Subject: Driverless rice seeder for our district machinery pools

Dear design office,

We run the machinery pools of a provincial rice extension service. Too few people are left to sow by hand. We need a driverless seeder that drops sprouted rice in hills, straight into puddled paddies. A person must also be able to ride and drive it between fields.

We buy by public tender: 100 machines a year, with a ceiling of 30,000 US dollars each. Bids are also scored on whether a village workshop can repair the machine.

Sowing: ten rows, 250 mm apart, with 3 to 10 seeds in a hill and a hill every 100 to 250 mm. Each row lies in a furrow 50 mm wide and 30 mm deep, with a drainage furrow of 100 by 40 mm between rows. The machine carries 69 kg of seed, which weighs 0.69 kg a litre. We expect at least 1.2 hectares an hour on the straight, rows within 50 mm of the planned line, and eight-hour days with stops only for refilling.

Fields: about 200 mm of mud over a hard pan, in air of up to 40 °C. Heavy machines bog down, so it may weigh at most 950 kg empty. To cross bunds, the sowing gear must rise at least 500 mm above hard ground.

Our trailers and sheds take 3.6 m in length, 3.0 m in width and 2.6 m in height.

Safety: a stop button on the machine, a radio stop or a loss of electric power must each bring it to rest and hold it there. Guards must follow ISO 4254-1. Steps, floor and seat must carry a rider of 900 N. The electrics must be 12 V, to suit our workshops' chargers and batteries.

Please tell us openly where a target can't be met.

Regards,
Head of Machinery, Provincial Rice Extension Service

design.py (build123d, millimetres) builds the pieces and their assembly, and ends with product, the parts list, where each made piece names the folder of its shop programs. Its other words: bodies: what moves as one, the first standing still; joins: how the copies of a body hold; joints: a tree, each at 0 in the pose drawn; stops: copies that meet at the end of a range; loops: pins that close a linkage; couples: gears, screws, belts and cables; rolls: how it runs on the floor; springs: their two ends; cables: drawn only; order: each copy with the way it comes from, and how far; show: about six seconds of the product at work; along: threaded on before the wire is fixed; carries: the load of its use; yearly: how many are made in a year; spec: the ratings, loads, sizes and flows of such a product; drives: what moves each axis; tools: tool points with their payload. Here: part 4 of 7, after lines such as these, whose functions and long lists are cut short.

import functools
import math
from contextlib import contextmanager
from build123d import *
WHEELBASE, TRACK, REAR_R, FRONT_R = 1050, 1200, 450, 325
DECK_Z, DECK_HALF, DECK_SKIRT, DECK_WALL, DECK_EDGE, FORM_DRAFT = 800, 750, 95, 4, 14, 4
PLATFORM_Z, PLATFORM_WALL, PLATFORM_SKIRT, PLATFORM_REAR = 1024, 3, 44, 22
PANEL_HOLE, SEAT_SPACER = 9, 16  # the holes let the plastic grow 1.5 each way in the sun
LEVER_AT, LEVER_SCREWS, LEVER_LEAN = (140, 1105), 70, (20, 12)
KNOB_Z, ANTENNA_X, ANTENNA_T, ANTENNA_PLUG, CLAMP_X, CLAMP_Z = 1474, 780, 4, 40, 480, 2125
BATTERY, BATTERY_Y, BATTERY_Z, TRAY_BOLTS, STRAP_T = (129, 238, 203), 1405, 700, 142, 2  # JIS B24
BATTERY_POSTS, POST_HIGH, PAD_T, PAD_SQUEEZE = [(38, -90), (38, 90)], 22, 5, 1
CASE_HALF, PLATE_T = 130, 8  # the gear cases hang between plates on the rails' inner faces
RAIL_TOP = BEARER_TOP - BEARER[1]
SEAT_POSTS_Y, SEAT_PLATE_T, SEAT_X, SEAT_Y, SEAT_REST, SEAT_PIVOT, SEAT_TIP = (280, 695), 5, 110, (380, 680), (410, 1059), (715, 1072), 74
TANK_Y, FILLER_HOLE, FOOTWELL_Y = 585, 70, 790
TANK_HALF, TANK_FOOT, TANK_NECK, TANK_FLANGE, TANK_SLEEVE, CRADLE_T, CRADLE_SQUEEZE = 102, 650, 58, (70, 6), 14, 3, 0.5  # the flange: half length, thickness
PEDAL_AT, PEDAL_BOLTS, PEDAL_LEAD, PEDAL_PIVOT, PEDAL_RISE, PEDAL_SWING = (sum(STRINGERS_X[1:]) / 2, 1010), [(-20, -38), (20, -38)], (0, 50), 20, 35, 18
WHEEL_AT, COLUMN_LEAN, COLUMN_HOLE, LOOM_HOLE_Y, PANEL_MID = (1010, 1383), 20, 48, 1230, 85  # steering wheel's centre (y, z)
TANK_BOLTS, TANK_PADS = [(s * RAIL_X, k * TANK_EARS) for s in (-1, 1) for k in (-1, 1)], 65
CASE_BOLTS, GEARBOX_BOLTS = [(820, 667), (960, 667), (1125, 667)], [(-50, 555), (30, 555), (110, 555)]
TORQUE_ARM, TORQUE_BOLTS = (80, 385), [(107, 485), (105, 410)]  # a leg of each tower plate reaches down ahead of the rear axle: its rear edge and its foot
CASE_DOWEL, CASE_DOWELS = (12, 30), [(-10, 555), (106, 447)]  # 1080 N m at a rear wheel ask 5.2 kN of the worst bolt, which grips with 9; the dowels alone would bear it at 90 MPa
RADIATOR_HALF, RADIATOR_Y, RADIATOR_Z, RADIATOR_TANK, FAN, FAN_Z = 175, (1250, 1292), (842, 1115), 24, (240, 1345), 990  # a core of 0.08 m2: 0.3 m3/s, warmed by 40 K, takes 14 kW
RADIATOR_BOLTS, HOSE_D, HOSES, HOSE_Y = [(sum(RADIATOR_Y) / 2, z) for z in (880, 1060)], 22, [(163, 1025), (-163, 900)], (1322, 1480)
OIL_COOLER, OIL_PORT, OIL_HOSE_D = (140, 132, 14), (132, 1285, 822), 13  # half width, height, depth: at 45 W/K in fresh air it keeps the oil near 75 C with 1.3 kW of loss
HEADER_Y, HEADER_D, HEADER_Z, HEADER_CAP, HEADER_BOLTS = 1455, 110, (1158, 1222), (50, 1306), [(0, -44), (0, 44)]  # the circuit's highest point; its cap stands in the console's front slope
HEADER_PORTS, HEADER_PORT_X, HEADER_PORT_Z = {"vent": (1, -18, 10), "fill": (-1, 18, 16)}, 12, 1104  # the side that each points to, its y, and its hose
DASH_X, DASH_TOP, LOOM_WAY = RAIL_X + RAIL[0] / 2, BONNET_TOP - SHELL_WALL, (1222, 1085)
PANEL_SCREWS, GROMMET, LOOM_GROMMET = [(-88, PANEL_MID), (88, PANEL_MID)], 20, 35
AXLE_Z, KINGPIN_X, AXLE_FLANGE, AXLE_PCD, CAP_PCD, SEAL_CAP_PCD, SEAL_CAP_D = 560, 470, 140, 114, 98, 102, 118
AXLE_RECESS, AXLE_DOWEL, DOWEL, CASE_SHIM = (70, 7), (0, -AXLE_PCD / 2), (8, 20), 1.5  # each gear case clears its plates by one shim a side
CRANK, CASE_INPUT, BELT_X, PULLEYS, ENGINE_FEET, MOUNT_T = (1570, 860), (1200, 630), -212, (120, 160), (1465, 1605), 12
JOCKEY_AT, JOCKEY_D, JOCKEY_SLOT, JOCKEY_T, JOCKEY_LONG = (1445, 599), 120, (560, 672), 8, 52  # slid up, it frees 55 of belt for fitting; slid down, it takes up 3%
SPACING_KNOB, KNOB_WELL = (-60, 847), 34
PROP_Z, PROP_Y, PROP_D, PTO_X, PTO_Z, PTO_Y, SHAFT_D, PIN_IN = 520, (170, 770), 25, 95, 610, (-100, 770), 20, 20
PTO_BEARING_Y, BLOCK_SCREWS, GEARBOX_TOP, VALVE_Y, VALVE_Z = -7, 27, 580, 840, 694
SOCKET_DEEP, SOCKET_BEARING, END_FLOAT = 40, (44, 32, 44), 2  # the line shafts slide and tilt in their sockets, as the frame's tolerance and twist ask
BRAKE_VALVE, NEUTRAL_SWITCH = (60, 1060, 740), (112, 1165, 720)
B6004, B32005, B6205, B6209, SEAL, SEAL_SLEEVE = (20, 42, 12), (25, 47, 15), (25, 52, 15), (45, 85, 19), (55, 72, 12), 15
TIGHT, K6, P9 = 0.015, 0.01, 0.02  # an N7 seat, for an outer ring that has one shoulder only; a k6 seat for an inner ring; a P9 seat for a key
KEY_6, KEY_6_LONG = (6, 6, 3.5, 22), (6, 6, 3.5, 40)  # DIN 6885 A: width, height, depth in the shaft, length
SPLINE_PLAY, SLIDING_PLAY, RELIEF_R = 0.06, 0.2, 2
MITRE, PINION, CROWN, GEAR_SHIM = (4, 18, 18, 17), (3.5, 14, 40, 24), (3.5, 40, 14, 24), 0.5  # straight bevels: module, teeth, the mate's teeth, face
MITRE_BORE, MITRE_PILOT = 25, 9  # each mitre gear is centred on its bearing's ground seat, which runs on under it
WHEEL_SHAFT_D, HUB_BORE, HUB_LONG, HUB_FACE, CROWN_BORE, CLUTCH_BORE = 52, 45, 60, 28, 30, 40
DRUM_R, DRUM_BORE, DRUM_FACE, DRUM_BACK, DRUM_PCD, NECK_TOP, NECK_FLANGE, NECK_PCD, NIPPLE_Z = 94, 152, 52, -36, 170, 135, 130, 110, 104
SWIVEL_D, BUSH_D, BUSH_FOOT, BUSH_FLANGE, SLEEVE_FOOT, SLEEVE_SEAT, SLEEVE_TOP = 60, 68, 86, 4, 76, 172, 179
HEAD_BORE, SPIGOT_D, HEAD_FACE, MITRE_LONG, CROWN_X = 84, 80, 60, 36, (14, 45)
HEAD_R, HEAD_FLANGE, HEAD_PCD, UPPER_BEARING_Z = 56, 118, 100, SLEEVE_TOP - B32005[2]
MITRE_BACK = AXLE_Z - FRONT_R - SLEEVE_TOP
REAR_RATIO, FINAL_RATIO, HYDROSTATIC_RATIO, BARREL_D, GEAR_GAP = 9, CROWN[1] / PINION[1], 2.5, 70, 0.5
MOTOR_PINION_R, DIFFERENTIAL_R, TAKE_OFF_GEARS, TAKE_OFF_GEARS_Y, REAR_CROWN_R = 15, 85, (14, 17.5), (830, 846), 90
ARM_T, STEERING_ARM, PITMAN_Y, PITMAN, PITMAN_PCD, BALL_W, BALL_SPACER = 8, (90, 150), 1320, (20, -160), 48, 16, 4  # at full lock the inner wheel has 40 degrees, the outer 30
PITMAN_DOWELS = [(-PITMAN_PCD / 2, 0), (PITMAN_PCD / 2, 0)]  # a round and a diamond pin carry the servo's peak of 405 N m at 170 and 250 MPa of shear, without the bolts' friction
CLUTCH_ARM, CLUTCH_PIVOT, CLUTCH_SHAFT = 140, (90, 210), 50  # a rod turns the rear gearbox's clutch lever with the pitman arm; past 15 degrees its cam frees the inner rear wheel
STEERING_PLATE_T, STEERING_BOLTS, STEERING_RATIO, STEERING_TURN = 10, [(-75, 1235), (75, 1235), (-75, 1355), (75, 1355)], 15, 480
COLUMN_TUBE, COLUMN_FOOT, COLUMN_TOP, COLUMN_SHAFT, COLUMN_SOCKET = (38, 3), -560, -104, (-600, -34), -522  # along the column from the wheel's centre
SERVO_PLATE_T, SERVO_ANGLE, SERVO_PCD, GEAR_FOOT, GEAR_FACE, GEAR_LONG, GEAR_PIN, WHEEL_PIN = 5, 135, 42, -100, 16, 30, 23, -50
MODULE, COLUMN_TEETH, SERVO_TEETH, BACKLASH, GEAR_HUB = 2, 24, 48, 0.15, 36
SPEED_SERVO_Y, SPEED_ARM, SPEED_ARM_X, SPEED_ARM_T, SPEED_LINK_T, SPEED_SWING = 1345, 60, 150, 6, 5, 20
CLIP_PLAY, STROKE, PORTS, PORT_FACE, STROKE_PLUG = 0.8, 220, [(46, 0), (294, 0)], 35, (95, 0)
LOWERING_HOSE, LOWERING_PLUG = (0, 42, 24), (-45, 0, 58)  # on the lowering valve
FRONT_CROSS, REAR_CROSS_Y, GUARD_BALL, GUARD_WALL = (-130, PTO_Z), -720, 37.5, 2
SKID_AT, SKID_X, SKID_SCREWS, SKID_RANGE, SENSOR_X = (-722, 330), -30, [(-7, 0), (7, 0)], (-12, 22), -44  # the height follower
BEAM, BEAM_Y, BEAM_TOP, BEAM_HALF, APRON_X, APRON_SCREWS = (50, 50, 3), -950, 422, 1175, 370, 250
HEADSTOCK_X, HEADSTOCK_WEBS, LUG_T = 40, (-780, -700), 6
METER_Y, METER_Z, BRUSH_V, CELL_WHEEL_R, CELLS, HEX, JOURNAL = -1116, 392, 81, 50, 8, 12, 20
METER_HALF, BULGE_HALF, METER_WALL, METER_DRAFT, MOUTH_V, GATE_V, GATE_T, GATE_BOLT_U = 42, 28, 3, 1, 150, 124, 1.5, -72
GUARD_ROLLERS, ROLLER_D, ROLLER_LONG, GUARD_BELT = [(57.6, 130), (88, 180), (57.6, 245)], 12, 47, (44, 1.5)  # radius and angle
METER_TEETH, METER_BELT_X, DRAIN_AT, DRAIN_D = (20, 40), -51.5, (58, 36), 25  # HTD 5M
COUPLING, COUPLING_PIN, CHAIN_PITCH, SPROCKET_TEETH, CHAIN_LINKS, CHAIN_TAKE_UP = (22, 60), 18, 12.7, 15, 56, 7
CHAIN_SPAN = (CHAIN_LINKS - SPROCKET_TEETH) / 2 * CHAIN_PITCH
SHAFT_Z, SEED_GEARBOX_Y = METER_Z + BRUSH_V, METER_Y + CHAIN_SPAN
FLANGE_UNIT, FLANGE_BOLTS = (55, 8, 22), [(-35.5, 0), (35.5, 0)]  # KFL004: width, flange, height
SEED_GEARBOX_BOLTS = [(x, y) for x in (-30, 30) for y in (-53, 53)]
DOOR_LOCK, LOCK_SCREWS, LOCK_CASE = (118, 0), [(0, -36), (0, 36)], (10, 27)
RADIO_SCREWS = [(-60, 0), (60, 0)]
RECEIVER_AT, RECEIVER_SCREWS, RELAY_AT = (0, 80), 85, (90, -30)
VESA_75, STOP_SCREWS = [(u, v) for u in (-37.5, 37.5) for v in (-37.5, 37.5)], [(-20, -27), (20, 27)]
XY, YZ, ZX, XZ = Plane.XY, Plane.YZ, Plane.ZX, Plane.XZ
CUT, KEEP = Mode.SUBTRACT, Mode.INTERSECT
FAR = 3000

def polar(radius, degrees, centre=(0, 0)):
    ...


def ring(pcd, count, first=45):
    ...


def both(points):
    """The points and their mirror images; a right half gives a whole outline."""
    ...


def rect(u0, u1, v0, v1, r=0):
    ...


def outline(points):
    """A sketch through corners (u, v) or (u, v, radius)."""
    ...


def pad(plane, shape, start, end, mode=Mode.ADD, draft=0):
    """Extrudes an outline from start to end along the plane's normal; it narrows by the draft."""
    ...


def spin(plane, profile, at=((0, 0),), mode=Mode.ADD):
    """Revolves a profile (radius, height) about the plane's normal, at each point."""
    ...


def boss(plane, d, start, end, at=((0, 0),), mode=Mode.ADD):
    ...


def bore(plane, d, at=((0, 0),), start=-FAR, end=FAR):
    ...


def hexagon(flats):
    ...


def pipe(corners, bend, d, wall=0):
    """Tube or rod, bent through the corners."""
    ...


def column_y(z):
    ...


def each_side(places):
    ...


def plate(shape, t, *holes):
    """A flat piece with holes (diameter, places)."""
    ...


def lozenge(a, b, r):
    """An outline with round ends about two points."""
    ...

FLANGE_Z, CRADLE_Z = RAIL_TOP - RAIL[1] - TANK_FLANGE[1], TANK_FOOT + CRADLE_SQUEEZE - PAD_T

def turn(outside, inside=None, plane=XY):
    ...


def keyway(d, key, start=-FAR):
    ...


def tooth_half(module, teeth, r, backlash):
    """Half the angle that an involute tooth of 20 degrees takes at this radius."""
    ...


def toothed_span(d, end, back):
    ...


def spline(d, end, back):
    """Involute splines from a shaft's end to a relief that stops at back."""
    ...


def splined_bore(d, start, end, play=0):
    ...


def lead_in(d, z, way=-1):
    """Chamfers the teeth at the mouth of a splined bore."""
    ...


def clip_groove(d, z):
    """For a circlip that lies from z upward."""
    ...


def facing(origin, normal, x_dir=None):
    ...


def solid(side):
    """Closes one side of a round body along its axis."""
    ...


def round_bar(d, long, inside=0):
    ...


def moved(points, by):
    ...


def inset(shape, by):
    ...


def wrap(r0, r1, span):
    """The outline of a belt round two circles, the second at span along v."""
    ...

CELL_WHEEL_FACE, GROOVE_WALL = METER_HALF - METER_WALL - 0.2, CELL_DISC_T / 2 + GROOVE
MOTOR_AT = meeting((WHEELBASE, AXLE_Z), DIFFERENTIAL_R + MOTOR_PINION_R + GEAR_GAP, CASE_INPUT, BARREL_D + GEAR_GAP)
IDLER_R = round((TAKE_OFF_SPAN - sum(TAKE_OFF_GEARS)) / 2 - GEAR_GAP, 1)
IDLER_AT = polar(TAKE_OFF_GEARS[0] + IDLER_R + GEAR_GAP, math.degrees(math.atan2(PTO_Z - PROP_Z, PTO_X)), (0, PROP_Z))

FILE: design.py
def belt_line():
    """The pitch line, anticlockwise; the jockey runs inside the slack run, so the belts bend one way only."""
    wheels = [(CASE_INPUT, PULLEYS[1] / 2), (JOCKEY_AT, JOCKEY_D / 2), (CRANK, PULLEYS[0] / 2)]
    with BuildLine() as line:
        runs = []
        for (a, r0), (b, r1) in zip(wheels, wheels[1:] + wheels[:1]):
            side = math.degrees(math.atan2(b[1] - a[1], b[0] - a[0]) - math.acos((r0 - r1) / math.dist(a, b)))
            runs.append(Line(polar(r0, side, a), polar(r1, side, b)))
        for run, after in zip(runs, runs[1:] + runs[:1]):
            TangentArc(run @ 1, after @ 0, tangent=run % 1)
    return line.wire()


def make_drive_belt():
    line = belt_line()
    with BuildPart() as belt:
        out = (line % 0).cross(Vector(0, 0, 1))
        sweep(Plane(line @ 0, out, line % 0) * outline([(3.5, -8.15), (3.5, 8.15), (-9.5, 3.7), (-9.5, -3.7)]), line)
    return belt.part


def axle_seats(at):
    """A spigot, a dowel hole and four threads on each side of a gear case."""
    for s in (-1, 1):
        turn((0, AXLE_RECESS[0] - 0.04, AXLE_RECESS[1] - 1), plane=facing((s * CASE_HALF, *at), (s, 0, 0)))
        bore(YZ, 12, moved(ring(AXLE_PCD, 4), at), s * (CASE_HALF - 22), s * CASE_HALF)
        bore(YZ, DOWEL[0], moved([AXLE_DOWEL], at), s * (CASE_HALF - DOWEL[1] / 2), s * CASE_HALF)


def socket_seat(x, y, z, inward):
    """Locates a line shaft's socket both ways."""
    d, near, far = SOCKET_BEARING
    bore(facing((x, y, z), (0, inward, 0)), d + 0.2, start=near - 0.2, end=far + 0.2)


def make_transmission():
    belly = (WHEELBASE, AXLE_Z)
    with BuildPart() as case:
        side = [(785, 480, 25), (1000, 480, 40), (1150, 550, 30), (1268, 550, 30), (1268, 690, 20), (785, 690, 20)]
        pad(YZ, side, 12 - CASE_HALF, CASE_HALF - 12)
        pad(YZ, inset(side, -8), -9, 9)  # the joint of the two halves
        boss(YZ, 190, -80, 80, [belly])
        boss(YZ, AXLE_FLANGE, -CASE_HALF, CASE_HALF, [belly])
        boss(YZ, 34, CASE_SHIM - CASE_HALF, CASE_HALF - CASE_SHIM, CASE_BOLTS)
        axle_seats(belly)
        boss(YZ, 56, -175, 142, [CASE_INPUT])
        pad(XY, rect(-95, 95, 1140, 1262, 15), 690, 742)  # hydrostatic unit and lift pump
        boss(XY, 36, 680, BRAKE_VALVE[2], [BRAKE_VALVE[:2]])
        boss(YZ, 20, 90, NEUTRAL_SWITCH[0], [NEUTRAL_SWITCH[1:]])
        pad(XY, rect(30, 110, VALVE_Y - 45, VALVE_Y + 45, 5), 680, VALVE_Z)
        for y in (860, 920):
            pad(XZ, rect(-126, 126, 495, 635, 6), -y - 4, -y + 4)
        for s in (-1, 1):
            bore(YZ, 12, CASE_BOLTS, s * (CASE_HALF - 26), s * CASE_HALF)
            bore(YZ, 44.2, [belly], s * 84, s * FAR)
        bore(YZ, 25.2, [CASE_INPUT], end=-70)
        bore(YZ, BARREL_D + 1, [CASE_INPUT, MOTOR_AT], -72.2, 72.2)
        bore(YZ, 2 * DIFFERENTIAL_R + 4, [belly], -73, 73)
        bore(YZ, 96.2, [belly], -84, 84)
        bore(XZ, 2 * IDLER_R + 0.4, [IDLER_AT], -TAKE_OFF_GEARS_Y[1] - 0.2, 0.2 - TAKE_OFF_GEARS_Y[0])
        bore(YZ, 20.2, [CASE_INPUT], 100)
        bore(XY, 16.2, [SPACING_KNOB], 660)
        bore(XZ, 40.2, [(0, PROP_Z)], 30 - WHEELBASE, -PROP_Y[1])
        bore(XZ, 40.2, [(PTO_X, PTO_Z)], -TAKE_OFF_GEARS_Y[1] - 1, -PTO_Y[1])
        socket_seat(0, PROP_Y[1], PROP_Z, 1)
        socket_seat(PTO_X, PTO_Y[1], PTO_Z, 1)
        bore(XY, 6, [(70, VALVE_Y + y) for y in (-30, 30)], VALVE_Z - 14)
    return case.part


def make_spacing_knob():  # picks the take-off's gear
    with BuildPart() as knob:
        boss(XY, 16, 660.2, DECK_Z - 26)
        boss(XY, 2 * KNOB_WELL - 6, DECK_Z - 26, DECK_Z - 22)
        pad(XY, lozenge((0, -22), (0, 22), 7), DECK_Z - 22, DECK_Z - 1)
    return knob.part


def splined_sleeve(start, outside, d):
    with BuildPart() as sleeve:
        boss(XY, outside, start + 0.2, CASE_HALF - 0.2)
        splined_bore(d, start + 4, CASE_HALF)
        lead_in(d, CASE_HALF - 0.2)
    return sleeve.part


def make_side_gear():
    return splined_sleeve(84, 44, MITRE_BORE)


def make_side_clutch():
    return splined_sleeve(62, 54, CLUTCH_BORE)


def socket(d, *inside):
    """A greased sliding spline for a line shaft, with its floor on z = 0."""
    with BuildPart() as end:
        turn((*inside, 40, -SOCKET_BEARING[2], SOCKET_BEARING[0], -SOCKET_BEARING[1], 40, SOCKET_DEEP))
        splined_bore(d, 0, SOCKET_DEEP, SLIDING_PLAY)
        lead_in(d, SOCKET_DEEP)
    return end.part


def make_propeller_socket():
    pinion, (front, rear) = PROP_Y[1] - WHEELBASE + 32, [PROP_Y[1] - y for y in TAKE_OFF_GEARS_Y[::-1]]
    return socket(PROP_D, pinion, 40, pinion + 26, 25, front, 2 * TAKE_OFF_GEARS[0], rear, 25, -50)


def make_rear_pinion():
    return socket(PROP_D, 22 - PROP_Y[0], 40, 58 - PROP_Y[0], 30, -50)


def make_take_off_socket():
    front, rear = [PTO_Y[1] - y for y in TAKE_OFF_GEARS_Y[::-1]]
    return socket(SHAFT_D, front, 2 * TAKE_OFF_GEARS[1], rear, 25, -50)


def arm_shaft(start):
    with BuildPart() as shaft:
        boss(XY, SHAFT_D, start + 0.2, SPEED_ARM_X)
        pad(XY, rect(-5, 5, -5, 5), SPEED_ARM_X, SPEED_ARM_X + SPEED_ARM_T - 0.5)
        bore(XY, 6, start=SPEED_ARM_X - 10)
    return shaft.part


def make_swash_shaft():
    return arm_shaft(100)


def make_speed_servo_shaft():
    return arm_shaft(CASE_HALF - 20)


def make_large_washer():
    return round_bar(18, 1.6, 6.4)


def make_servo():
    with BuildPart() as servo:
        turn((-95, 44, -80, 52, -40, 56, 0))
        bore(XY, SHAFT_D + 0.2, start=-20)
        bore(XY, 5, ring(SERVO_PCD, 4), -12)
    return servo.part


def make_steering_servo_shaft():
    face = COLUMN_TOP - SERVO_PLATE_T
    with BuildPart() as shaft:
        turn((face - 19.8, SHAFT_D, GEAR_FOOT + GEAR_LONG))
        bore(YZ, 6, [(0, GEAR_FOOT + GEAR_PIN)])
    return shaft.part


def make_rear_gearbox():
    axle, cam = (0, REAR_R), ARM_Z0 - CLUTCH_SHAFT
    with BuildPart() as case:
        side = [(-100, 345, 95), (110, 345, 70), (155, 470, 20), (155, GEARBOX_TOP, 12), (-100, GEARBOX_TOP, 25)]
        pad(YZ, side, 14 - CASE_HALF, CASE_HALF - 14)
        pad(YZ, inset(side, -8), -9, 9)
        boss(YZ, AXLE_FLANGE + 10, -CASE_HALF, CASE_HALF, [axle])
        pad(YZ, rect(-70, 130, 535, GEARBOX_TOP, 10), CASE_SHIM - CASE_HALF, CASE_HALF - CASE_SHIM)
        pad(YZ, rect(TORQUE_ARM[0], 130, TORQUE_ARM[1] + 5, 560, 10), CASE_SHIM - CASE_HALF, CASE_HALF - CASE_SHIM)
        pad(XY, lozenge((CLUTCH_PIVOT[0], 130), CLUTCH_PIVOT, 22), cam - 8, ARM_Z0 - 0.2)  # houses the clutches' cam
        bore(XY, SHAFT_D + 0.2, [CLUTCH_PIVOT], cam - 0.2, ARM_Z0)
        bore(XY, 30.2, [CLUTCH_PIVOT], cam - 0.2, cam + 15.2)
        axle_seats(axle)
        for s in (-1, 1):
            bore(YZ, 12, GEARBOX_BOLTS + TORQUE_BOLTS, s * (CASE_HALF - 26), s * CASE_HALF)
            bore(YZ, CASE_DOWEL[0], CASE_DOWELS, s * (CASE_HALF + PLATE_T - CASE_DOWEL[1]), s * CASE_HALF)
            bore(YZ, 54.2, [axle], s * 62, s * FAR)
        bore(YZ, 2 * REAR_CROWN_R + 0.4, [axle], -62, 62)
        bore(XZ, 40.2, [(0, PROP_Z)], -PROP_Y[0], -21)
        socket_seat(0, PROP_Y[0], PROP_Z, -1)
        bore(XY, 6, [(PTO_X + x, PTO_BEARING_Y - 3) for x in each_side([BLOCK_SCREWS])], GEARBOX_TOP - 15)
    return case.part


def make_clutch_lever():  # its cam is drawn round, and the forks that it moves are left out
    with BuildPart() as lever:
        pad(XY, lozenge((0, 0), (CLUTCH_ARM, 0), 16), 0, ARM_T)
        turn((-CLUTCH_SHAFT, 30, 15 - CLUTCH_SHAFT, SHAFT_D, ARM_T + 3))
        bore(XY, 12.2, [(CLUTCH_ARM, 0)])
    return lever.part


def bevel_rim(module, teeth, mate, face):
    """Under the heel, the heel's tip, the toe's tip and under the toe, as radius and distance from the apex."""
    cone, toe = math.atan2(teeth, mate), 1 - 2 * face / (module * math.hypot(teeth, mate))
    heel = [(module * (teeth / 2 + h * math.cos(cone)), module * (mate / 2 - h * math.sin(cone))) for h in (-1.5, 0.9)]
    return heel + [(toe * r, toe * z) for r, z in heel[::-1]]


def bevel_gaps(apex, module, teeth, mate, face):
    """Cuts straight teeth, one of them on +x; the gear lies along the normal of the plane through its apex."""
    cone, toe = math.atan2(teeth, mate), 1 - 2 * face / (module * math.hypot(teeth, mate))
    virtual = teeth / math.cos(cone)
    pitch = module * virtual / 2
    flanks = [[polar(r, s * (180 / virtual - tooth_half(module, virtual, r, BACKLASH)), (-pitch, 0)) for r in (pitch - 1.2 * module, pitch, pitch + 1.2 * module)] for s in (-1, 1)]
    with BuildPart() as gap:
        for size in (toe - 0.03, 1.03):
            with BuildSketch(Plane((size * module * teeth / 2, 0, size * module * mate / 2), (math.cos(cone), 0, -math.sin(cone)), (teeth, 0, mate))):
                with BuildLine():
                    left, right = [ThreePointArc(*[Vector(point) * size for point in flank]) for flank in flanks]
                    Line(left @ 0, right @ 0)
                    Line(left @ 1, right @ 1)
                make_face()
        loft(ruled=True)
    add([apex.location * Rot(0, 0, 360 * (k + 0.5) / teeth) * gap.part for k in range(teeth)], mode=CUT)


def make_mitre_gear():
    rim_, teeth = [(r, MITRE_BACK - z) for r, z in bevel_rim(*MITRE)], toothed_span(MITRE_BORE, MITRE_LONG, MITRE_PILOT)[0]
    with BuildPart() as gear:
        spin(XY, solid([(17, GEAR_SHIM), (17, 2), (23, 2), (23, 14), *rim_, (17, rim_[-1][1]), (17, MITRE_LONG)]))
        bevel_gaps(facing((0, 0, MITRE_BACK), (0, 0, -1)), *MITRE)
        splined_bore(MITRE_BORE, teeth, MITRE_LONG)
        spin(XY, solid([(MITRE_BORE / 2 + 0.5, GEAR_SHIM), (MITRE_BORE / 2, GEAR_SHIM + 0.5), (MITRE_BORE / 2, MITRE_PILOT + 1), (MITRE_BORE / 2 + 0.5, MITRE_PILOT + 1.5), (MITRE_BORE / 2 + 0.5, teeth)]), mode=CUT)
        lead_in(MITRE_BORE, teeth, 1)
    return gear.part


def make_kingpin_pinion():
    top, shoulder = SLEEVE_TOP + MITRE_LONG + 3.5, SLEEVE_FOOT - GEAR_SHIM
    with BuildPart() as pinion:
        spin(XY, solid([*bevel_rim(*PINION)[::-1], (18.5, shoulder - 1.5), (17, shoulder - 1.5), (17, shoulder)]))
        bevel_gaps(XY, *PINION)
        turn((shoulder - 1, MITRE_BORE + K6, SLEEVE_FOOT + B32005[2] + 2, MITRE_BORE - 0.5, UPPER_BEARING_Z - 2, MITRE_BORE + K6, SLEEVE_TOP + MITRE_PILOT + 5, MITRE_BORE, top))
        clip_groove(MITRE_BORE, SLEEVE_TOP + MITRE_LONG)
        spline(MITRE_BORE, top, SLEEVE_TOP + MITRE_PILOT)
    return pinion.part


def make_crown_wheel():
    back = CROWN_X[1] - GEAR_SHIM
    with BuildPart() as wheel:
        spin(XY, solid([(24, CROWN_X[0]), (24, 21), (43, 21), *bevel_rim(*CROWN)[::-1], (65, 35), (26, 37), (26, back)]))
        bevel_gaps(XY.rotated((0, 0, 180 / CROWN[1])), *CROWN)
        splined_bore(CROWN_BORE, 0, back)
        lead_in(CROWN_BORE, back)
    return wheel.part


COLUMN = Location((0, *WHEEL_AT), (COLUMN_LEAN, 0, 0))
STEERING_Z, ARM_Z0 = RAIL_TOP + STEERING_PLATE_T, FRONT_R + NECK_TOP
CLUTCH_ROD_Z = ARM_Z0 + ARM_T + BALL_SPACER + BALL_W / 2
SECTOR_Z = (STEERING_Z + 24, STEERING_Z + 38)
SECTOR_R = round(PITMAN_Y - column_y(SECTOR_Z[0]) - 7, 1)


def sector(r, half):
    """Opens rearward."""
    with BuildSketch() as shape:
        with BuildLine():
            rim = [polar(r, 270 + s * half) for s in (-1, 0, 1)]
            ThreePointArc(*rim)
            Polyline(rim[-1], (0, 0), rim[0])
        make_face()
    return shape.sketch.face()


def make_steering_gearbox():
    column = Plane(COLUMN)
    with BuildPart() as case:
        pad(XY, rect(-90, 90, 1218, 1372, 12), STEERING_Z, STEERING_Z + 12)
        pad(XY, rect(-58, 58, 1180, 1376, 40), STEERING_Z + 6, STEERING_Z + 70, draft=2)
        pad(XY, Pos(0, PITMAN_Y) * sector(SECTOR_R + 9, 88), STEERING_Z + 6, STEERING_Z + 44)
        boss(XY, 60, ARM_Z0 + 30, STEERING_Z, [(0, PITMAN_Y)])
        pad(column, rect(-29, 29, -29, 29, 18), -630, COLUMN_SOCKET)
        bore(column, COLUMN_TUBE[0] + 0.2, start=COLUMN_FOOT - 2, end=0)
        bore(column, 31.2, start=COLUMN_SHAFT[0] - 8, end=0)
        bore(column, 12.2, start=COLUMN_SHAFT[0] - 39, end=0)
        bore(XY, 30.2, [(0, PITMAN_Y)])
        pad(XY, Pos(0, PITMAN_Y) * sector(SECTOR_R + 0.5, 76), SECTOR_Z[0] - 0.2, SECTOR_Z[1] + 0.2, CUT)
        bore(XY, 11, STEERING_BOLTS)
        bore(XY, 4, both([(32, PITMAN_Y)]), STEERING_Z + 58)
    return case.part


def make_steering_input():
    with BuildPart() as sleeve:
        turn((COLUMN_SHAFT[0] - 38, 12, COLUMN_SHAFT[0] - 7.8, 31, COLUMN_FOOT - 1))
        bore(XY, SHAFT_D, start=COLUMN_SHAFT[0])
        keyway(SHAFT_D, KEY_6, COLUMN_SHAFT[0])
    return sleeve.part


def make_pitman_shaft():
    with BuildPart() as shaft:
        turn((ARM_T, 70, ARM_T + 14, 30, STEERING_Z + 69.5 - ARM_Z0))
        pad(XY, sector(SECTOR_R, 38), *[z - ARM_Z0 for z in SECTOR_Z])
        bore(XY, 8, ring(PITMAN_PCD, 4))
        bore(XY, DOWEL[0], PITMAN_DOWELS, end=ARM_T + 14)
    return shaft.part


def make_steering_encoder():
    with BuildPart() as encoder:
        pad(XY, lozenge((-30, 0), (30, 0), 9), 0, 4)
        turn((0, 48, 24))
        bore(XY, 4.5, both([(32, 0)]))
    return encoder.part


def make_ball_spacer():
    return round_bar(17, BALL_SPACER, 12.2)


def make_seat_spacer():  # the seat's bolts clamp this, and not the plastic
    return round_bar(SEAT_SPACER, PLATFORM_WALL, 8.4)


def make_steering_wheel():
    with BuildPart() as wheel:
        Torus(176, 15)
        spin(XY, [(0, -64), (20, -64), (20, -42), (50, -36, 4), (58, -8, 8), (0, 2)])
        for a in (10, 170, 270):
            spoke_plane = Plane((0, 0, 0), (*polar(1, a + 90), 0), (*polar(1, a), 0))
            loft([spoke_plane.offset(r) * outline(rect(-w, w, z - 8, z + 8, 6)) for r, w, z in ((35, 30, -24), (174, 15, -2))])
        bore(XY, SHAFT_D, end=COLUMN_SHAFT[1])
        bore(YZ, 6, [(0, WHEEL_PIN)])
    return wheel.part


def make_lever_base():
    with BuildPart() as base:
        pad(XY, rect(-18, 18, -43, 43, 12), 0, 5)
        pad(YZ, [(-24, 5), (24, 5), (16, 26, 10), (-16, 26, 10)], -14, 14)
        pad(XY, rect(-6, 6, -25, 25), 5, 30, CUT)
        bore(YZ, 8.1, [(0, 16)], -12.1, 12.1)
        bore(XY, 6.6, [(0, y) for y in each_side([LEVER_SCREWS / 2])])
    return base.part


def make_lever():
    with BuildPart() as lever:
        boss(YZ, 20, -6, 6)
        boss(YZ, 8, -12, 12)
        spin(XY, [(0, 5), (5, 5), (5, 62), (13, 62), (19, 120, 30), (14, 138, 8), (0, 138)])
    return lever.part


def make_pedal_base():
    with BuildPart() as base:
        pad(XY, rect(-35, 35, -50, 90, 8), 0, 5)
        pad(YZ, [(-20, 5), (24, 5), (12, PEDAL_PIVOT + 12, 10), (-12, PEDAL_PIVOT + 12, 10)], -32, 32)
        pad(XY, rect(-22.2, 22.2, -25, 25), 5, 40, CUT)
        pad(XY, rect(-20, 20, 35, 80, 4), 5, 20)  # sensor and contact
        bore(YZ, 10.1, [(0, PEDAL_PIVOT)])
        bore(XY, 6.6, PEDAL_BOLTS)
    return base.part


def make_brake_pedal():
    with BuildPart() as treadle:
        boss(YZ, 24, -22, 22)
        boss(YZ, 10, -32, 32)
        pad(XY, both([(22, 0), (22, 28), (40, 45, 10), (40, 170, 15)]), 4, 12)
        for y in range(60, 160, 18):
            pad(XY, rect(-32, 32, y, y + 8, 3), 12, 14)
    return treadle.part


SEAT = [(790, 1130, 0, 130, 14), (770, 1130, 0, 175, 30), (700, 1128, 0, 205, 37), (560, 1122, 0, 212, 37), (450, 1132, 25, 205, 42), (392, 1195, 65, 200, 48),
        (362, 1300, 80, 195, 45), (342, 1400, 80, 182, 38), (332, 1455, 80, 160, 28), (328, 1478, 80, 105, 12)]  # y, z, slope, half width, half thickness


def make_seat():
    with BuildPart() as seat:
        loft([Plane((0, y, z), (1, 0, 0), (0, *polar(1, 180 - slope))) * outline(rect(-w, w, -t, t, 0.9 * t)) for y, z, slope, w, t in SEAT])
        edge = Edge.make_spline([Vector(p) for p in both([(w - 2, y, z - 1) for y, z, _, w, _ in SEAT[3:]])])
        sweep(Plane(edge @ 0, z_dir=edge % 0) * Face(Wire.make_circle(7)), edge)  # trim round the pan's edge
        for s in (-1, 1):  # runners
            pad(YZ, [(SEAT_Y[0] - 20, PLATFORM_Z + 14), (540, PLATFORM_Z + 14), (600, SEAT_PIVOT[1] - 11), (SEAT_PIVOT[0] + 12, SEAT_PIVOT[1] - 11, 10), (SEAT_PIVOT[0] + 12, 1110), (450, 1110), (410, 1150), (SEAT_Y[0] - 20, 1070)], s * (SEAT_X - 24), s * SEAT_X)
        bore(YZ, 6, [SEAT_REST, SEAT_PIVOT], -SEAT_X, SEAT_X)
        pad(XZ, lozenge((-105, 1362), (105, 1362), 7), -330, -300)  # bead in the pan
    return seat.part


def make_fuel_tank():
    with BuildPart() as tank:
        pad(XY, rect(-TANK_HALF, TANK_HALF, -78, 78, 25), TANK_FOOT, 1000)
        fillet(tank.edges().group_by(Axis.Z)[0] + tank.edges().group_by(Axis.Z)[-1], 15)
        pad(XY, rect(-DASH_X, DASH_X, -TANK_FLANGE[0], TANK_FLANGE[0], 10), FLANGE_Z, FLANGE_Z + TANK_FLANGE[1])
        turn((990, TANK_NECK, 1030, TANK_NECK + 2, 1050))
        bore(XY, TANK_SLEEVE + 1, TANK_BOLTS)
    return tank.part


def make_tank_sleeve():
    return round_bar(TANK_SLEEVE, TANK_FLANGE[1], 8.4)


def make_neck_grommet():  # steadies the tank's neck in platform and seat plate
    r, inside, grip = FILLER_HOLE / 2, TANK_NECK / 2 - 0.3, PLATFORM_WALL + SEAT_PLATE_T
    with BuildPart() as collar:
        spin(XY, [(inside, -grip - 3), (r + 2.5, -grip - 3, 1), (r + 2.5, -grip), (r, -grip), (r, 0), (r + 5, 0), (r + 5, 3, 1), (inside, 3)])
    return collar.part


def make_radiator():  # across the bay, with a tank at each side, and the oil cooler and a shrouded fan ahead; its fins are drawn coarse
    (rear, front), (low, high), core = RADIATOR_Y, RADIATOR_Z, RADIATOR_HALF - RADIATOR_TANK
    (half, tall, deep), (x, y, level) = OIL_COOLER, OIL_PORT
    with BuildPart() as radiator:
        pad(XY, rect(-RADIATOR_HALF, RADIATOR_HALF, rear, front, 4), low, high)
        pad(XY, rect(-core, core, front, front + 20), low + 22, high)
        boss(XZ, FAN[0], -FAN[1], -front, [(0, FAN_Z)])
        pad(XY, rect(2 - core, core - 2, front, front + 18), low + 24, high - 2, CUT)
        bore(XZ, FAN[0] - 6, [(0, FAN_Z)], -FAN[1], -front)
        pad(XY, rect(-half, half, front, front + deep), low + 23, low + 23 + tall)  # oil cooler
        for z in range(low + 26, high - 12, 16):
            pad(XY, rect(2 - core, core - 2, rear, front), z, z + 12, CUT)
            pad(XY, rect(16 - half, half - 16, front, front + deep), z, z + 12, CUT)
        boss(XZ, 90, -FAN[1] - 25, -front - deep - 4, [(0, FAN_Z)])  # fan motor
        for strut in (rect(2 - FAN[0] / 2, FAN[0] / 2 - 2, -4, 4), rect(-4, 4, 2 - FAN[0] / 2, FAN[0] / 2 - 2)):
            pad(XZ, Pos(0, FAN_Z) * outline(strut), -FAN[1], 6 - FAN[1])
        boss(XZ, HOSE_D - 6, -HOSE_Y[0], -front, HOSES)
        boss(XZ, 6, -HOSE_Y[0], -front, [(HOSES[0][0], HEADER_PORT_Z)])  # vent
        for s in (-1, 1):
            pipe([(s * x, front + deep / 2, low + 24), (s * x, front + deep / 2, level), (s * x, y, level)], 8, 10)
            bore(YZ, 6, RADIATOR_BOLTS, s * (RADIATOR_HALF - 12), s * RADIATOR_HALF)
    return radiator.part


def make_header_tank():  # its foot is narrow enough for the hood's slot
    (low, high), (cap, cap_z) = HEADER_Z, HEADER_CAP
    with BuildPart() as tank:
        spin(XY, solid([(HEADER_D / 2, low, 10), (HEADER_D / 2, high, 15), (18, high, 3), (18, cap_z), (cap / 2, cap_z), (cap / 2, cap_z + 14, 3)]))
        pad(XY, rect(-20, 20, -4, 4, 3), cap_z + 14, cap_z + 22)  # the cap's grip
        pad(XY, lozenge(*HEADER_BOLTS, 11), DASH_TOP, low + 10)
        for s, y, hose in HEADER_PORTS.values():
            pipe([(0, y, DASH_TOP), (0, y, HEADER_PORT_Z), (s * HEADER_PORT_X, y, HEADER_PORT_Z)], 7, hose - 5)
        bore(XY, 6, HEADER_BOLTS, end=DASH_TOP + 15)
    return tank.part


def make_radiator_washer():
    return round_bar(20, DASH_X - RADIATOR_HALF, 6.4)


def flanged_box(wide, high, deep, screws, hole):
    with BuildPart() as box:
        pad(XY, rect(-wide / 2, wide / 2, -high / 2, high / 2, 6), 0, deep)
        fillet(box.edges().group_by(Axis.Z)[-1], 3)
        pad(XY, rect(-screws - 9, screws + 9, -15, 15, 5), 0, 3)
        bore(XY, hole, both([(screws, 0)]))
    return box.part

def make_inertial_unit():
    return flanged_box(80, 60, 32, 60, 6.6)


def make_fuse_box():
    return flanged_box(100, 110, 42, 60, 6.6)


def make_radio_stop():
    return flanged_box(90, 40, 30, RADIO_SCREWS[1][0], 6.6)


def make_door_lock():  # its cam is left off
    u, v = [half - 0.25 for half in LOCK_CASE]
    with BuildPart() as lock:
        pad(XY, lozenge(*LOCK_SCREWS, 14), 0, 7)
        fillet(lock.edges().group_by(Axis.Z)[-1], 2)
        pad(XY, rect(-u, u, -v, v, 2), -16, 0)
        pad(XY, rect(-7, 7, -4, 30, 3), 5, 7, CUT)  # the handle lies flush, over its button
        bore(XY, 14, [(0, -16)], 5)
        bore(XY, 4, LOCK_SCREWS, 0, 5.5)
    return lock.part


def make_height_sensor():
    with BuildPart() as sensor:
        add(make_steering_encoder())
        bore(XY, 24.2, end=12)
    return sensor.part


def make_height_sensor_hub():
    with BuildPart() as hub:
        boss(XY, 24, SENSOR_X - SKID_X - 11.8, 0)
        bore(XY, 4, SKID_SCREWS, -12)
    return hub.part


def make_receiver():
    return flanged_box(150, 100, 50, RECEIVER_SCREWS, 4.5)


def make_stop_relay():
    with BuildPart() as relay:
        pad(XY, rect(-16, 16, -45, -10, 2), 0, 32)
        pad(XY, rect(-8, 8, -12, 8, 4), 0, 3)
        bore(XY, 4.5)
    return relay.part


def make_lift_valve():
    with BuildPart() as valve:
        pad(XY, rect(-24, 24, -40, 40, 3), 0, 40)
        boss(YZ, 34, 0, 52, [(0, 21)])
        bore(XY, 6.6, [(0, -30), (0, 30)])
    return valve.part


def make_instrument_panel():
    with BuildPart() as panel:
        edge = outline(both([(122, -62, 14), (104, 56, 30)]))
        pad(XY, edge, 0, 11)
        pad(XY, Face(edge.outer_wire().offset_2d(-9)), 5, 11, CUT)  # leaves a raised bezel
        fillet(panel.edges().group_by(Axis.Z)[-1], 3)
        pad(XY, both([(72, -34, 10), (66, 38, 16)]), 5, 9)
        bore(XY, 4.5, moved(PANEL_SCREWS, (0, -PANEL_MID)))
    return panel.part


def make_battery():
    wide, long, high = BATTERY
    with BuildPart() as battery:
        pad(XY, rect(-wide / 2, wide / 2, -long / 2, long / 2, 12), 0, high)
        fillet(battery.edges().group_by(Axis.Z)[-1], 10)
        boss(XY, 14, high, high + POST_HIGH, BATTERY_POSTS)
    return battery.part


def battery_clamp(long):
    with BuildPart() as clamp:
        pad(XY, rect(-18, 18, -18, long, 8), 0, POST_HIGH + 3)
        fillet(clamp.edges().group_by(Axis.Z)[-1], 6)
        bore(XY, 14, end=POST_HIGH)
    return clamp.part


def make_fused_clamp():
    return battery_clamp(55)


def make_earth_clamp():
    return battery_clamp(18)


def make_antenna():
    with BuildPart() as dish:
        spin(XY, [(0, 0), (20, 0), (24, 12), (72, 28), (76, 28), (76, 35), (42, 51, 90), (0, 52)])
        boss(XY, 14, 0, 22, [(0, -ANTENNA_PLUG)])  # TNC socket
        bore(XY, 15.9, end=21)
    return dish.part


def make_display():
    with BuildPart() as case:
        pad(XY, rect(-135, 135, -78, 78, 14), 0, 34)
        fillet(case.edges().group_by(Axis.Z)[0], 10)
        pad(XY, rect(-122, 122, -66, 66, 3), 32, 34, CUT)
        bore(XY, 4, VESA_75, end=10)
    return case.part


def make_display_glass():
    return plate(rect(-122, 122, -66, 66, 3), 1.5)


def make_stop_box():
    with BuildPart() as box:
        pad(XY, rect(-34, 34, -34, 34, 5), 0, 53)
        bore(XY, 22, start=33)
        bore(XY, 4, STOP_SCREWS, end=10)
    return box.part


def make_stop_button():
    with BuildPart() as button:
        spin(XY, [(0, 33), (11, 33), (11, 53), (15, 53), (15, 70), (30, 73), (30, 92, 10), (0, 92)])
    return button.part


def make_lowering_valve():
    """Screwed into the ram's rod-side port, G 1/4, so that no hose holds the seeder up. Oil always passes into the ram, so the float can ride up; it leaves only as far as the coil
    opens the seat, and the seeder sinks by its weight. Without current, or with the hand wheel shut, the ram is locked."""
    with BuildPart() as valve:
        boss(XY, HYDRAULIC_CYLINDER_PORT, -10, 0)
        pad(XY, hexagon(19), 0, 6)
        pad(XY, rect(-20, 20, -18, 18, 3), 6, 42)
        pad(XZ, moved(hexagon(17), LOWERING_HOSE[::2]), -LOWERING_HOSE[1], -18)
        boss(YZ, 34, -70, -20, [(0, LOWERING_HOSE[2])])  # coil
        boss(XY, 16, LOWERING_HOSE[2], LOWERING_PLUG[2], [LOWERING_PLUG[:2]])
        turn((41, 10, 52, 36, 62))  # hand wheel
    return valve.part


def make_breather():  # G 1/4
    with BuildPart() as plug:
        boss(XY, HYDRAULIC_CYLINDER_PORT, -10, 0)
        pad(XY, hexagon(19), 0, 6)
        turn((5, 18, 18))
    return plug.part


def fork():
    """The cross is at the origin, with these ears on x."""
    pad(YZ, [(-11, -11, 11), (11, -11, 11), (11, 36), (-11, 36)], -24, 24)
    pad(XY, rect(-16.1, 16.1, -20, 20), -20, 28, CUT)
    bore(YZ, 10.1)
    Sphere(GUARD_BALL - 1.5, mode=KEEP)


def shaft_guard(ball, inside, long, seat):
    """A plastic tube with a ball end round the cross; it rides loose on the shaft, and stands still when it is touched."""
    with BuildPart() as guard:
        Sphere(ball + GUARD_WALL)
        split(bisect_by=XY.offset(-7))
        boss(XY, inside + 2 * GUARD_WALL, 0, long)
        Sphere(ball, mode=CUT)
        bore(XY, seat + 0.2)
        if inside > seat + 0.2:
            bore(XY, inside, start=49)
    return guard.part


def make_yoke_guard():
    with BuildPart() as guard:
        add(shaft_guard(GUARD_BALL + GUARD_WALL + 1, 36.2, 68, 36))
        bore(YZ, 7, [(0, 30 + PIN_IN)])
    return guard.part


def make_outer_guard():
    return shaft_guard(GUARD_BALL, 34, 440, 32)


def make_inner_guard():
    return shaft_guard(GUARD_BALL, 40, 260, 32)


def make_shaft_yoke():
    with BuildPart() as yoke:
        fork()
        boss(XY, 36, 28, 68)
        bore(XY, SHAFT_D, start=30)
        bore(YZ, 6, [(0, 30 + PIN_IN)])
    return yoke.part


def make_shaft_cross():
    with BuildPart() as cross:
        pad(XY, rect(-9, 9, -9, 9), -8, 8)
        for plane in (YZ, XZ):
            boss(plane, 13, -16, 16)
            boss(plane, 10, -24, 24)
    return cross.part


def make_outer_tube():
    with BuildPart() as tube:
        fork()
        boss(XY, 32, 28, 440)
        pad(XY, hexagon(20.2), 40, 440, CUT)
    return tube.part


def make_inner_shaft():
    with BuildPart() as shaft:
        fork()
        boss(XY, 32, 28, 50)
        pad(XY, hexagon(20), 50, 440)
    return shaft.part


def make_seed_gearbox():
    foot = BEAM_TOP + LUG_T - SHAFT_Z
    with BuildPart() as case:
        pad(XY, rect(-42, 42, -42, 42, 10), foot, 42)
        pad(XY, rect(-42, 42, -64, 64, 8), foot, foot + 11)
        boss(YZ, 60, -48, 46)
        boss(XZ, 40, -60, 0)
        bore(XY, 9, SEED_GEARBOX_BOLTS)
        bore(YZ, 20.2, end=12)
        bore(XZ, 20.2, end=0)
    return case.part


def make_seed_gearbox_input():
    end = REAR_CROSS_Y - 30 - SEED_GEARBOX_Y
    with BuildPart() as shaft:
        turn((10.5, SHAFT_D, end))
        bore(YZ, 6, [(0, end - PIN_IN)])
    return shaft.part


def make_seed_gearbox_output():
    with BuildPart() as shaft:
        boss(XY, SHAFT_D, COUPLING[1] / 2, PTO_X + 11.8)
        pad(XY, hexagon(HEX), -COUPLING[1] / 2, COUPLING[1] / 2)
        bore(XZ, 4, [(0, z) for z in each_side([COUPLING_PIN])])
    return shaft.part


def make_flange_bearing():
    wide, foot, high = FLANGE_UNIT
    with BuildPart() as housing:
        for turn_by in (-90, 90):
            pad(XY, Rot(0, 0, turn_by) * wrap(wide / 2 - 1, 9.5, FLANGE_BOLTS[1][0]), 0, foot)
        boss(XY, wide - 5, 0, high - 5)
        bore(XY, 28.2)
        bore(XY, 9, FLANGE_BOLTS)
    return housing.part


def make_bearing_insert():
    with BuildPart() as race:
        boss(XY, 28, 1, FLANGE_UNIT[2])
        bore(XY, SHAFT_D)
    return race.part


SPROCKET_R = CHAIN_PITCH / 2 / math.sin(math.pi / SPROCKET_TEETH)


def make_sprocket():
    with BuildPart() as sprocket:
        boss(XY, 65, -3.6, 3.6)
        with BuildSketch():
            with PolarLocations(SPROCKET_R, SPROCKET_TEETH):
                add(outline([(-4.4 / math.sin(math.radians(40)), 0, 4.4), (2.4, 7.76), (2.4, -7.76)]))
        extrude(amount=4, both=True, mode=CUT)
        bore(XY, COUPLING[0] + 0.1)
    return sprocket.part


def band(r0, r1, span, t, start, end, mode=Mode.ADD):
    pad(XY, (wrap(r0 + t, r1 + t, span) - wrap(r0, r1, span)).face(), start, end, mode)


def make_chain():
    """ISO 606 08B; inner and outer plates are drawn as one."""
    wrapped = [polar(SPROCKET_R, 360 / SPROCKET_TEETH * k) for k in range(4, 12)]
    run = [((k + 0.75) * CHAIN_PITCH, -SPROCKET_R) for k in range(CHAIN_LINKS // 2 - len(wrapped))]
    pins = wrapped + run + [(CHAIN_SPAN - u, -v) for u, v in wrapped + run]
    with BuildPart() as chain:
        with BuildSketch(XY.offset(3.9), XY.offset(-7)):
            add((wrap(SPROCKET_R + 4, SPROCKET_R + 4, CHAIN_SPAN) - wrap(SPROCKET_R - 4.4, SPROCKET_R - 4.4, CHAIN_SPAN)).face(), rotation=-90)
            with Locations(pins):
                Circle(5.9)
        extrude(amount=3.1)
        boss(XY, 8.5, -3.9, 3.9, pins)
    return chain.part


BRUSH_PULLEY_R, CELL_PULLEY_R = [5 * teeth / (2 * math.pi) - 0.57 for teeth in METER_TEETH]


def toothed_pulley(r):
    with BuildPart() as pulley:
        boss(XY, 2 * r, -7.3, 6.3)
        pad(XY, hexagon(HEX + 0.1), -8, 8, CUT)
    return pulley.part


def make_brush_pulley():
    return toothed_pulley(BRUSH_PULLEY_R)


def make_cell_pulley():
    return toothed_pulley(CELL_PULLEY_R)


def make_meter_belt():
    with BuildPart() as belt:
        band(CELL_PULLEY_R + 0.05, BRUSH_PULLEY_R + 0.05, BRUSH_V, 1.7, -4.5, 4.5)
    return belt.part


def make_brush():
    with BuildPart() as brush:
        boss(XY, 2 * (BRUSH_V - CELL_WHEEL_R) - 1, -CELL_WHEEL_FACE, CELL_WHEEL_FACE)
        boss(XY, JOURNAL, -METER_HALF - 3, METER_HALF + 3)
        pad(XY, hexagon(HEX + 0.1), -50, 50, CUT)
    return brush.part


def make_guard_belt():
    """Runs round three rollers and lies on the cell wheel, which drags it along."""
    wide, t = GUARD_BELT
    (_, first), _, (_, last) = GUARD_ROLLERS
    a, b, c = [polar(*r) for r in GUARD_ROLLERS]
    ab, bc = [math.degrees(math.atan2(q[1] - p[1], q[0] - p[0])) - 90 for p, q in ((a, b), (b, c))]
    with BuildPart() as belt:
        with BuildSketch():
            for r, mode in ((ROLLER_D / 2 + t, Mode.ADD), (ROLLER_D / 2, CUT)):
                arcs = [[polar(r, w, at) for w in ways] for at, ways in ((a, (first - 180, 40, ab)), (b, (ab, 180, bc)), (c, (bc, -30, last - 180)))]
                with BuildLine():
                    for arc in arcs:
                        ThreePointArc(*arc)
                    Line(arcs[0][-1], arcs[1][0])
                    Line(arcs[1][-1], arcs[2][0])
                    ThreePointArc(arcs[2][-1], (r - GUARD_ROLLERS[0][0], 0), arcs[0][0])
                make_face(mode=mode)
        extrude(amount=wide / 2, both=True)
    return belt.part


ROD_END_FEMALE_D = 12  # bore in the ball (H7)
ROD_END_FEMALE_TH = 12  # thread
ROD_END_FEMALE_B = 16  # ball width
ROD_END_FEMALE_C = 12  # eye width
ROD_END_FEMALE_HEAD = 30  # eye diameter
ROD_END_FEMALE_BALL = 22.23  # ball diameter
ROD_END_FEMALE_H = 50  # ball's centre to the end of the shank
ROD_END_FEMALE_TL = 22  # thread length
ROD_END_FEMALE_NECK = 17.5  # shank diameter
ROD_END_FEMALE_AF = 19  # hexagon across flats
ROD_END_FEMALE_HEX = 6.5  # hexagon length


def make_rod_end_female_body():
    with BuildPart() as body:
        with Locations(Location((0, 0, 0), (90, 0, 0))):
            Cylinder(ROD_END_FEMALE_HEAD / 2, ROD_END_FEMALE_C)
        fillet(body.edges().filter_by(GeomType.CIRCLE), ROD_END_FEMALE_C * 0.15)
        with Locations((0, 0, -ROD_END_FEMALE_H)):
            Cylinder(ROD_END_FEMALE_NECK / 2, ROD_END_FEMALE_H - ROD_END_FEMALE_BALL / 4 - ROD_END_FEMALE_HEAD / 4, align=(Align.CENTER, Align.CENTER, Align.MIN))
        with BuildSketch(Plane.XY.offset(-ROD_END_FEMALE_H)):
            RegularPolygon(ROD_END_FEMALE_AF / 2, 6, major_radius=False)
        extrude(amount=ROD_END_FEMALE_HEX)
        with Locations((0, 0, -ROD_END_FEMALE_H)):
            Cylinder(ROD_END_FEMALE_TH / 2, ROD_END_FEMALE_TL, align=(Align.CENTER, Align.CENTER, Align.MIN), mode=Mode.SUBTRACT)  # tapped
        with Locations(Location((0, ROD_END_FEMALE_C / 2, 0), (90, 0, 0)), Location((0, -ROD_END_FEMALE_C / 2, 0), (90, 0, 0))):
            Cylinder(ROD_END_FEMALE_BALL * 0.35 + ROD_END_FEMALE_HEAD * 0.15, ROD_END_FEMALE_C * 0.1, mode=Mode.SUBTRACT)  # the race lies a little below the eye's faces
        Sphere(ROD_END_FEMALE_BALL / 2 + 0.03, mode=Mode.SUBTRACT)
    return body.part


def make_rod_end_female_ball():
    with BuildPart() as ball:
        Sphere(ROD_END_FEMALE_BALL / 2)
        Box(ROD_END_FEMALE_BALL, ROD_END_FEMALE_B, ROD_END_FEMALE_BALL, mode=Mode.INTERSECT)
        with Locations(Location((0, 0, 0), (90, 0, 0))):
            Cylinder(ROD_END_FEMALE_D / 2, ROD_END_FEMALE_B, mode=Mode.SUBTRACT)
    return ball.part


HYDRAULIC_CYLINDER_BORE = 40  # bore
HYDRAULIC_CYLINDER_ROD = 25  # rod diameter
HYDRAULIC_CYLINDER_CLOSED = 380  # from pin to pin, closed
HYDRAULIC_CYLINDER_TUBE = 50  # tube's outside diameter
HYDRAULIC_CYLINDER_PIN = 20  # pin diameter
HYDRAULIC_CYLINDER_EYE = 40  # eye's or fork's outside diameter
HYDRAULIC_CYLINDER_EYE_W = 25  # width of the eye or fork, along the pin
HYDRAULIC_CYLINDER_SLOT = 0  # gap in the fork (0 = an eye)
HYDRAULIC_CYLINDER_NECK = 24.0  # from a pin to the shoulder behind it
HYDRAULIC_CYLINDER_BASE = 18  # thickness of the base
HYDRAULIC_CYLINDER_PISTON = 32  # length of the piston
HYDRAULIC_CYLINDER_GLAND = 50  # length of the gland that guides the rod
HYDRAULIC_CYLINDER_PORT = 13.2  # port thread's outside diameter


def hydraulic_cylinder_helper(x, way):
    with BuildPart() as end:  # an eye, or a fork when SLOT isn't 0
        with Locations(Location((x, 0, 0), (90, 0, 0))):
            Cylinder(HYDRAULIC_CYLINDER_EYE / 2, HYDRAULIC_CYLINDER_EYE_W)
        with Locations((x + way * HYDRAULIC_CYLINDER_NECK / 2, 0, 0)):
            Box(HYDRAULIC_CYLINDER_NECK, HYDRAULIC_CYLINDER_EYE_W, HYDRAULIC_CYLINDER_EYE * 0.8)
        with Locations(Location((x, 0, 0), (90, 0, 0))):
            Cylinder(HYDRAULIC_CYLINDER_PIN / 2 + 0.1, HYDRAULIC_CYLINDER_EYE_W, mode=Mode.SUBTRACT)
        if HYDRAULIC_CYLINDER_SLOT:
            with Locations((x, 0, 0)):
                Box(HYDRAULIC_CYLINDER_EYE + 3, HYDRAULIC_CYLINDER_SLOT, HYDRAULIC_CYLINDER_EYE + 3, mode=Mode.SUBTRACT)
    return end.part


def make_hydraulic_cylinder_barrel():
    front = HYDRAULIC_CYLINDER_CLOSED - HYDRAULIC_CYLINDER_NECK - 12
    with BuildPart() as barrel:
        with Locations(Location(((HYDRAULIC_CYLINDER_NECK + front) / 2, 0, 0), (0, 90, 0))):
            Cylinder(HYDRAULIC_CYLINDER_TUBE / 2, front - HYDRAULIC_CYLINDER_NECK)
        chamfer(barrel.edges().filter_by(GeomType.CIRCLE), 2)
        with BuildSketch(Plane.YZ.offset(front - 10)):
            Circle(HYDRAULIC_CYLINDER_TUBE / 2)
            Circle(HYDRAULIC_CYLINDER_TUBE / 2 - 1, mode=Mode.SUBTRACT)
        extrude(amount=1.5, mode=Mode.SUBTRACT)  # the joint of the screwed gland
        for x in (HYDRAULIC_CYLINDER_NECK + HYDRAULIC_CYLINDER_BASE + 4, front - HYDRAULIC_CYLINDER_GLAND):  # oil ports
            with Locations((x, 0, HYDRAULIC_CYLINDER_TUBE / 4 + 5)):
                Cylinder(HYDRAULIC_CYLINDER_PORT / 2 + 4, HYDRAULIC_CYLINDER_TUBE / 2 + 10)
            with Locations((x, 0, HYDRAULIC_CYLINDER_TUBE / 2 + 4)):
                Cylinder(HYDRAULIC_CYLINDER_PORT / 2, 12, mode=Mode.SUBTRACT)
        with Locations(Location(((HYDRAULIC_CYLINDER_NECK + HYDRAULIC_CYLINDER_BASE + front - HYDRAULIC_CYLINDER_GLAND) / 2, 0, 0), (0, 90, 0))):
            Cylinder(HYDRAULIC_CYLINDER_BORE / 2, front - HYDRAULIC_CYLINDER_GLAND - HYDRAULIC_CYLINDER_NECK - HYDRAULIC_CYLINDER_BASE, mode=Mode.SUBTRACT)
        with Locations(Location((front - HYDRAULIC_CYLINDER_GLAND / 2, 0, 0), (0, 90, 0))):
            Cylinder(HYDRAULIC_CYLINDER_ROD / 2 + 0.05, HYDRAULIC_CYLINDER_GLAND + 2, mode=Mode.SUBTRACT)
        boss(XY, 16, HYDRAULIC_CYLINDER_BORE / 2 + 1, PORT_FACE + 5, [STROKE_PLUG])  # the stroke sensor's M12 socket
        add(hydraulic_cylinder_helper(0, 1))
    return barrel.part


def make_hydraulic_cylinder_rod():
    tail = HYDRAULIC_CYLINDER_NECK + HYDRAULIC_CYLINDER_BASE
    with BuildPart() as rod:
        with Locations(Location((tail + HYDRAULIC_CYLINDER_PISTON / 2, 0, 0), (0, 90, 0))):
            Cylinder(HYDRAULIC_CYLINDER_BORE / 2 - 0.05, HYDRAULIC_CYLINDER_PISTON)
        with Locations(Location(((tail + HYDRAULIC_CYLINDER_CLOSED - HYDRAULIC_CYLINDER_NECK + 2) / 2, 0, 0), (0, 90, 0))):
            Cylinder(HYDRAULIC_CYLINDER_ROD / 2, HYDRAULIC_CYLINDER_CLOSED - HYDRAULIC_CYLINDER_NECK + 2 - tail)
        add(hydraulic_cylinder_helper(HYDRAULIC_CYLINDER_CLOSED, -1))
    return rod.part


# ======================================================================== places, in the order of assembly

PLACES, BODIES, JOINS, STEPS = {}, {"chassis": []}, [], [[]]
HOME, UP, DOWN, FORE, AFT, RIGHT, LEFT = Location(), (0, 0, 1), (0, 0, -1), (0, 1, 0), (0, -1, 0), (1, 0, 0), (-1, 0, 0)
ACROSS, REARWARD, FLIP = YZ.location, XZ.location, Rot(180, 0, 0)  # a piece's z to the right; to the rear; turned over
SIDES = {"left": -1, "right": 1}
BODY = ["chassis"]


def axis_of(place, way=UP):
    return [round(v, 6) + 0 for v in (place * Pos(way)).position - place.position]


def spot(place, *point):
    return [round(v, 4) for v in (place * Pos(*point)).position]


def outward(s, x, y, z):
    """z outward on that side, x forward."""
    return Plane((s * x, y, z), FORE, (s, 0, 0)).location


def turned_to(s):
    return Rot(0, 0, 90 - 90 * s)


def across(x0, x1, s=1):
    """The place of a plate drawn in (y, z) that lies between these distances from the middle."""
    return Pos(min(s * x0, s * x1), 0, 0) * ACROSS


def on(body):
    BODY[0] = body


def copy(piece, place=HOME, body=None, **joins):
    """Places one copy on the body, and joins it to others."""
    PLACES.setdefault(piece, []).append(place)
    name = f"{piece}-{len(PLACES[piece])}"
    BODIES.setdefault(body or BODY[0], []).append(name)
    for how, others in joins.items():
        JOINS.extend([name, other, how] for other in ([others] if isinstance(others, str) else others))
    return name


def step(names, way=UP, travel=None):
    """way: a direction, a list of moves, or a word for what is formed in place."""
    how = {"in_place": way} if isinstance(way, str) else {"path": way} if isinstance(way[0], tuple) else {"from": list(way), "travel": travel or 80}
    STEPS[-1].append({"put": names, **(how if STEPS[-1] else {})})
    return names


def put(piece, places=HOME, way=None, travel=None, body=None, **joins):
    """One step: copies that come down their own z, unless a way is given."""
    many = isinstance(places, list)
    places = places if many else [places]
    names = step([copy(piece, p, body, **joins) for p in places], way or axis_of(places[0]), travel)
    return names if many else names[0]


def screws(piece, place, points=((0, 0),), nut_at=None, body=None, then=()):
    """Screws whose heads bear on the place's xy plane, with lock nuts so far below it; then: how they get there."""
    # those in tapped metal and in rivet nuts go in with thread locker, which is no piece here
    d, long = piece.split()[-1].lstrip("M").split("x")
    for point in points:
        put(piece, place * Pos(*point), [tuple(axis_of(place, (0, 0, float(long) + 3))), *then], body=body)
        if nut_at:
            put(f"Lock nut M{d}", place * Pos(*point, -nut_at) * FLIP, travel=float(long) - nut_at + 3, body=body)


def rivet_nuts(d, place, points, host):
    put(f"Rivet nut M{d}", [place * Pos(*point) for point in points], travel=20, crimp=host)


def sealed_bolts(long, place, points=((0, 0),)):
    put("Bonded seal", [place * Pos(*point) for point in points], travel=10)
    screws(f"Bolt M8x{long}", place * Pos(0, 0, 1), points)


def cable_clips(d, wall, points, along, out, host):
    put(f"Cable clip {d}x{wall}", [Plane(point, along, out).location for point in points], travel=15, snap=host)


def cross_pin(size, place, through, body=None):
    return put(f"Spring pin {size}", place, travel=float(size.split("x")[1]) + 3, body=body, press=through)


def key(size, d, place, z, shaft):
    return put(f"Key {size[0]}x{size[1]}x{size[3]}", place * Pos(d / 2 - size[2], 0, z), axis_of(place, RIGHT), 12, press=shaft)


def bearing(number, place, way, travel, inner, outer, shaft=(), seat=()):
    return step([copy(f"Inner ring {number}", place, inner, press=shaft), copy(f"Outer ring {number}", place, outer, press=seat)], way, travel)


def circlip(d, place, shaft):
    return put(f"Circlip {d}", place, travel=2 * d, snap=shaft)


@contextmanager
def aside(name, way=UP, travel=None):
    """What is built up on the bench, and then put on as one."""
    STEPS.append([])
    yield
    built = STEPS.pop()
    first = not STEPS[-1]
    STEPS[-1].append({"group": name, "steps": built})
    if first:
        STEPS[-1].append({"put": ["@" + name]})
    else:
        step(["@" + name], way, travel)
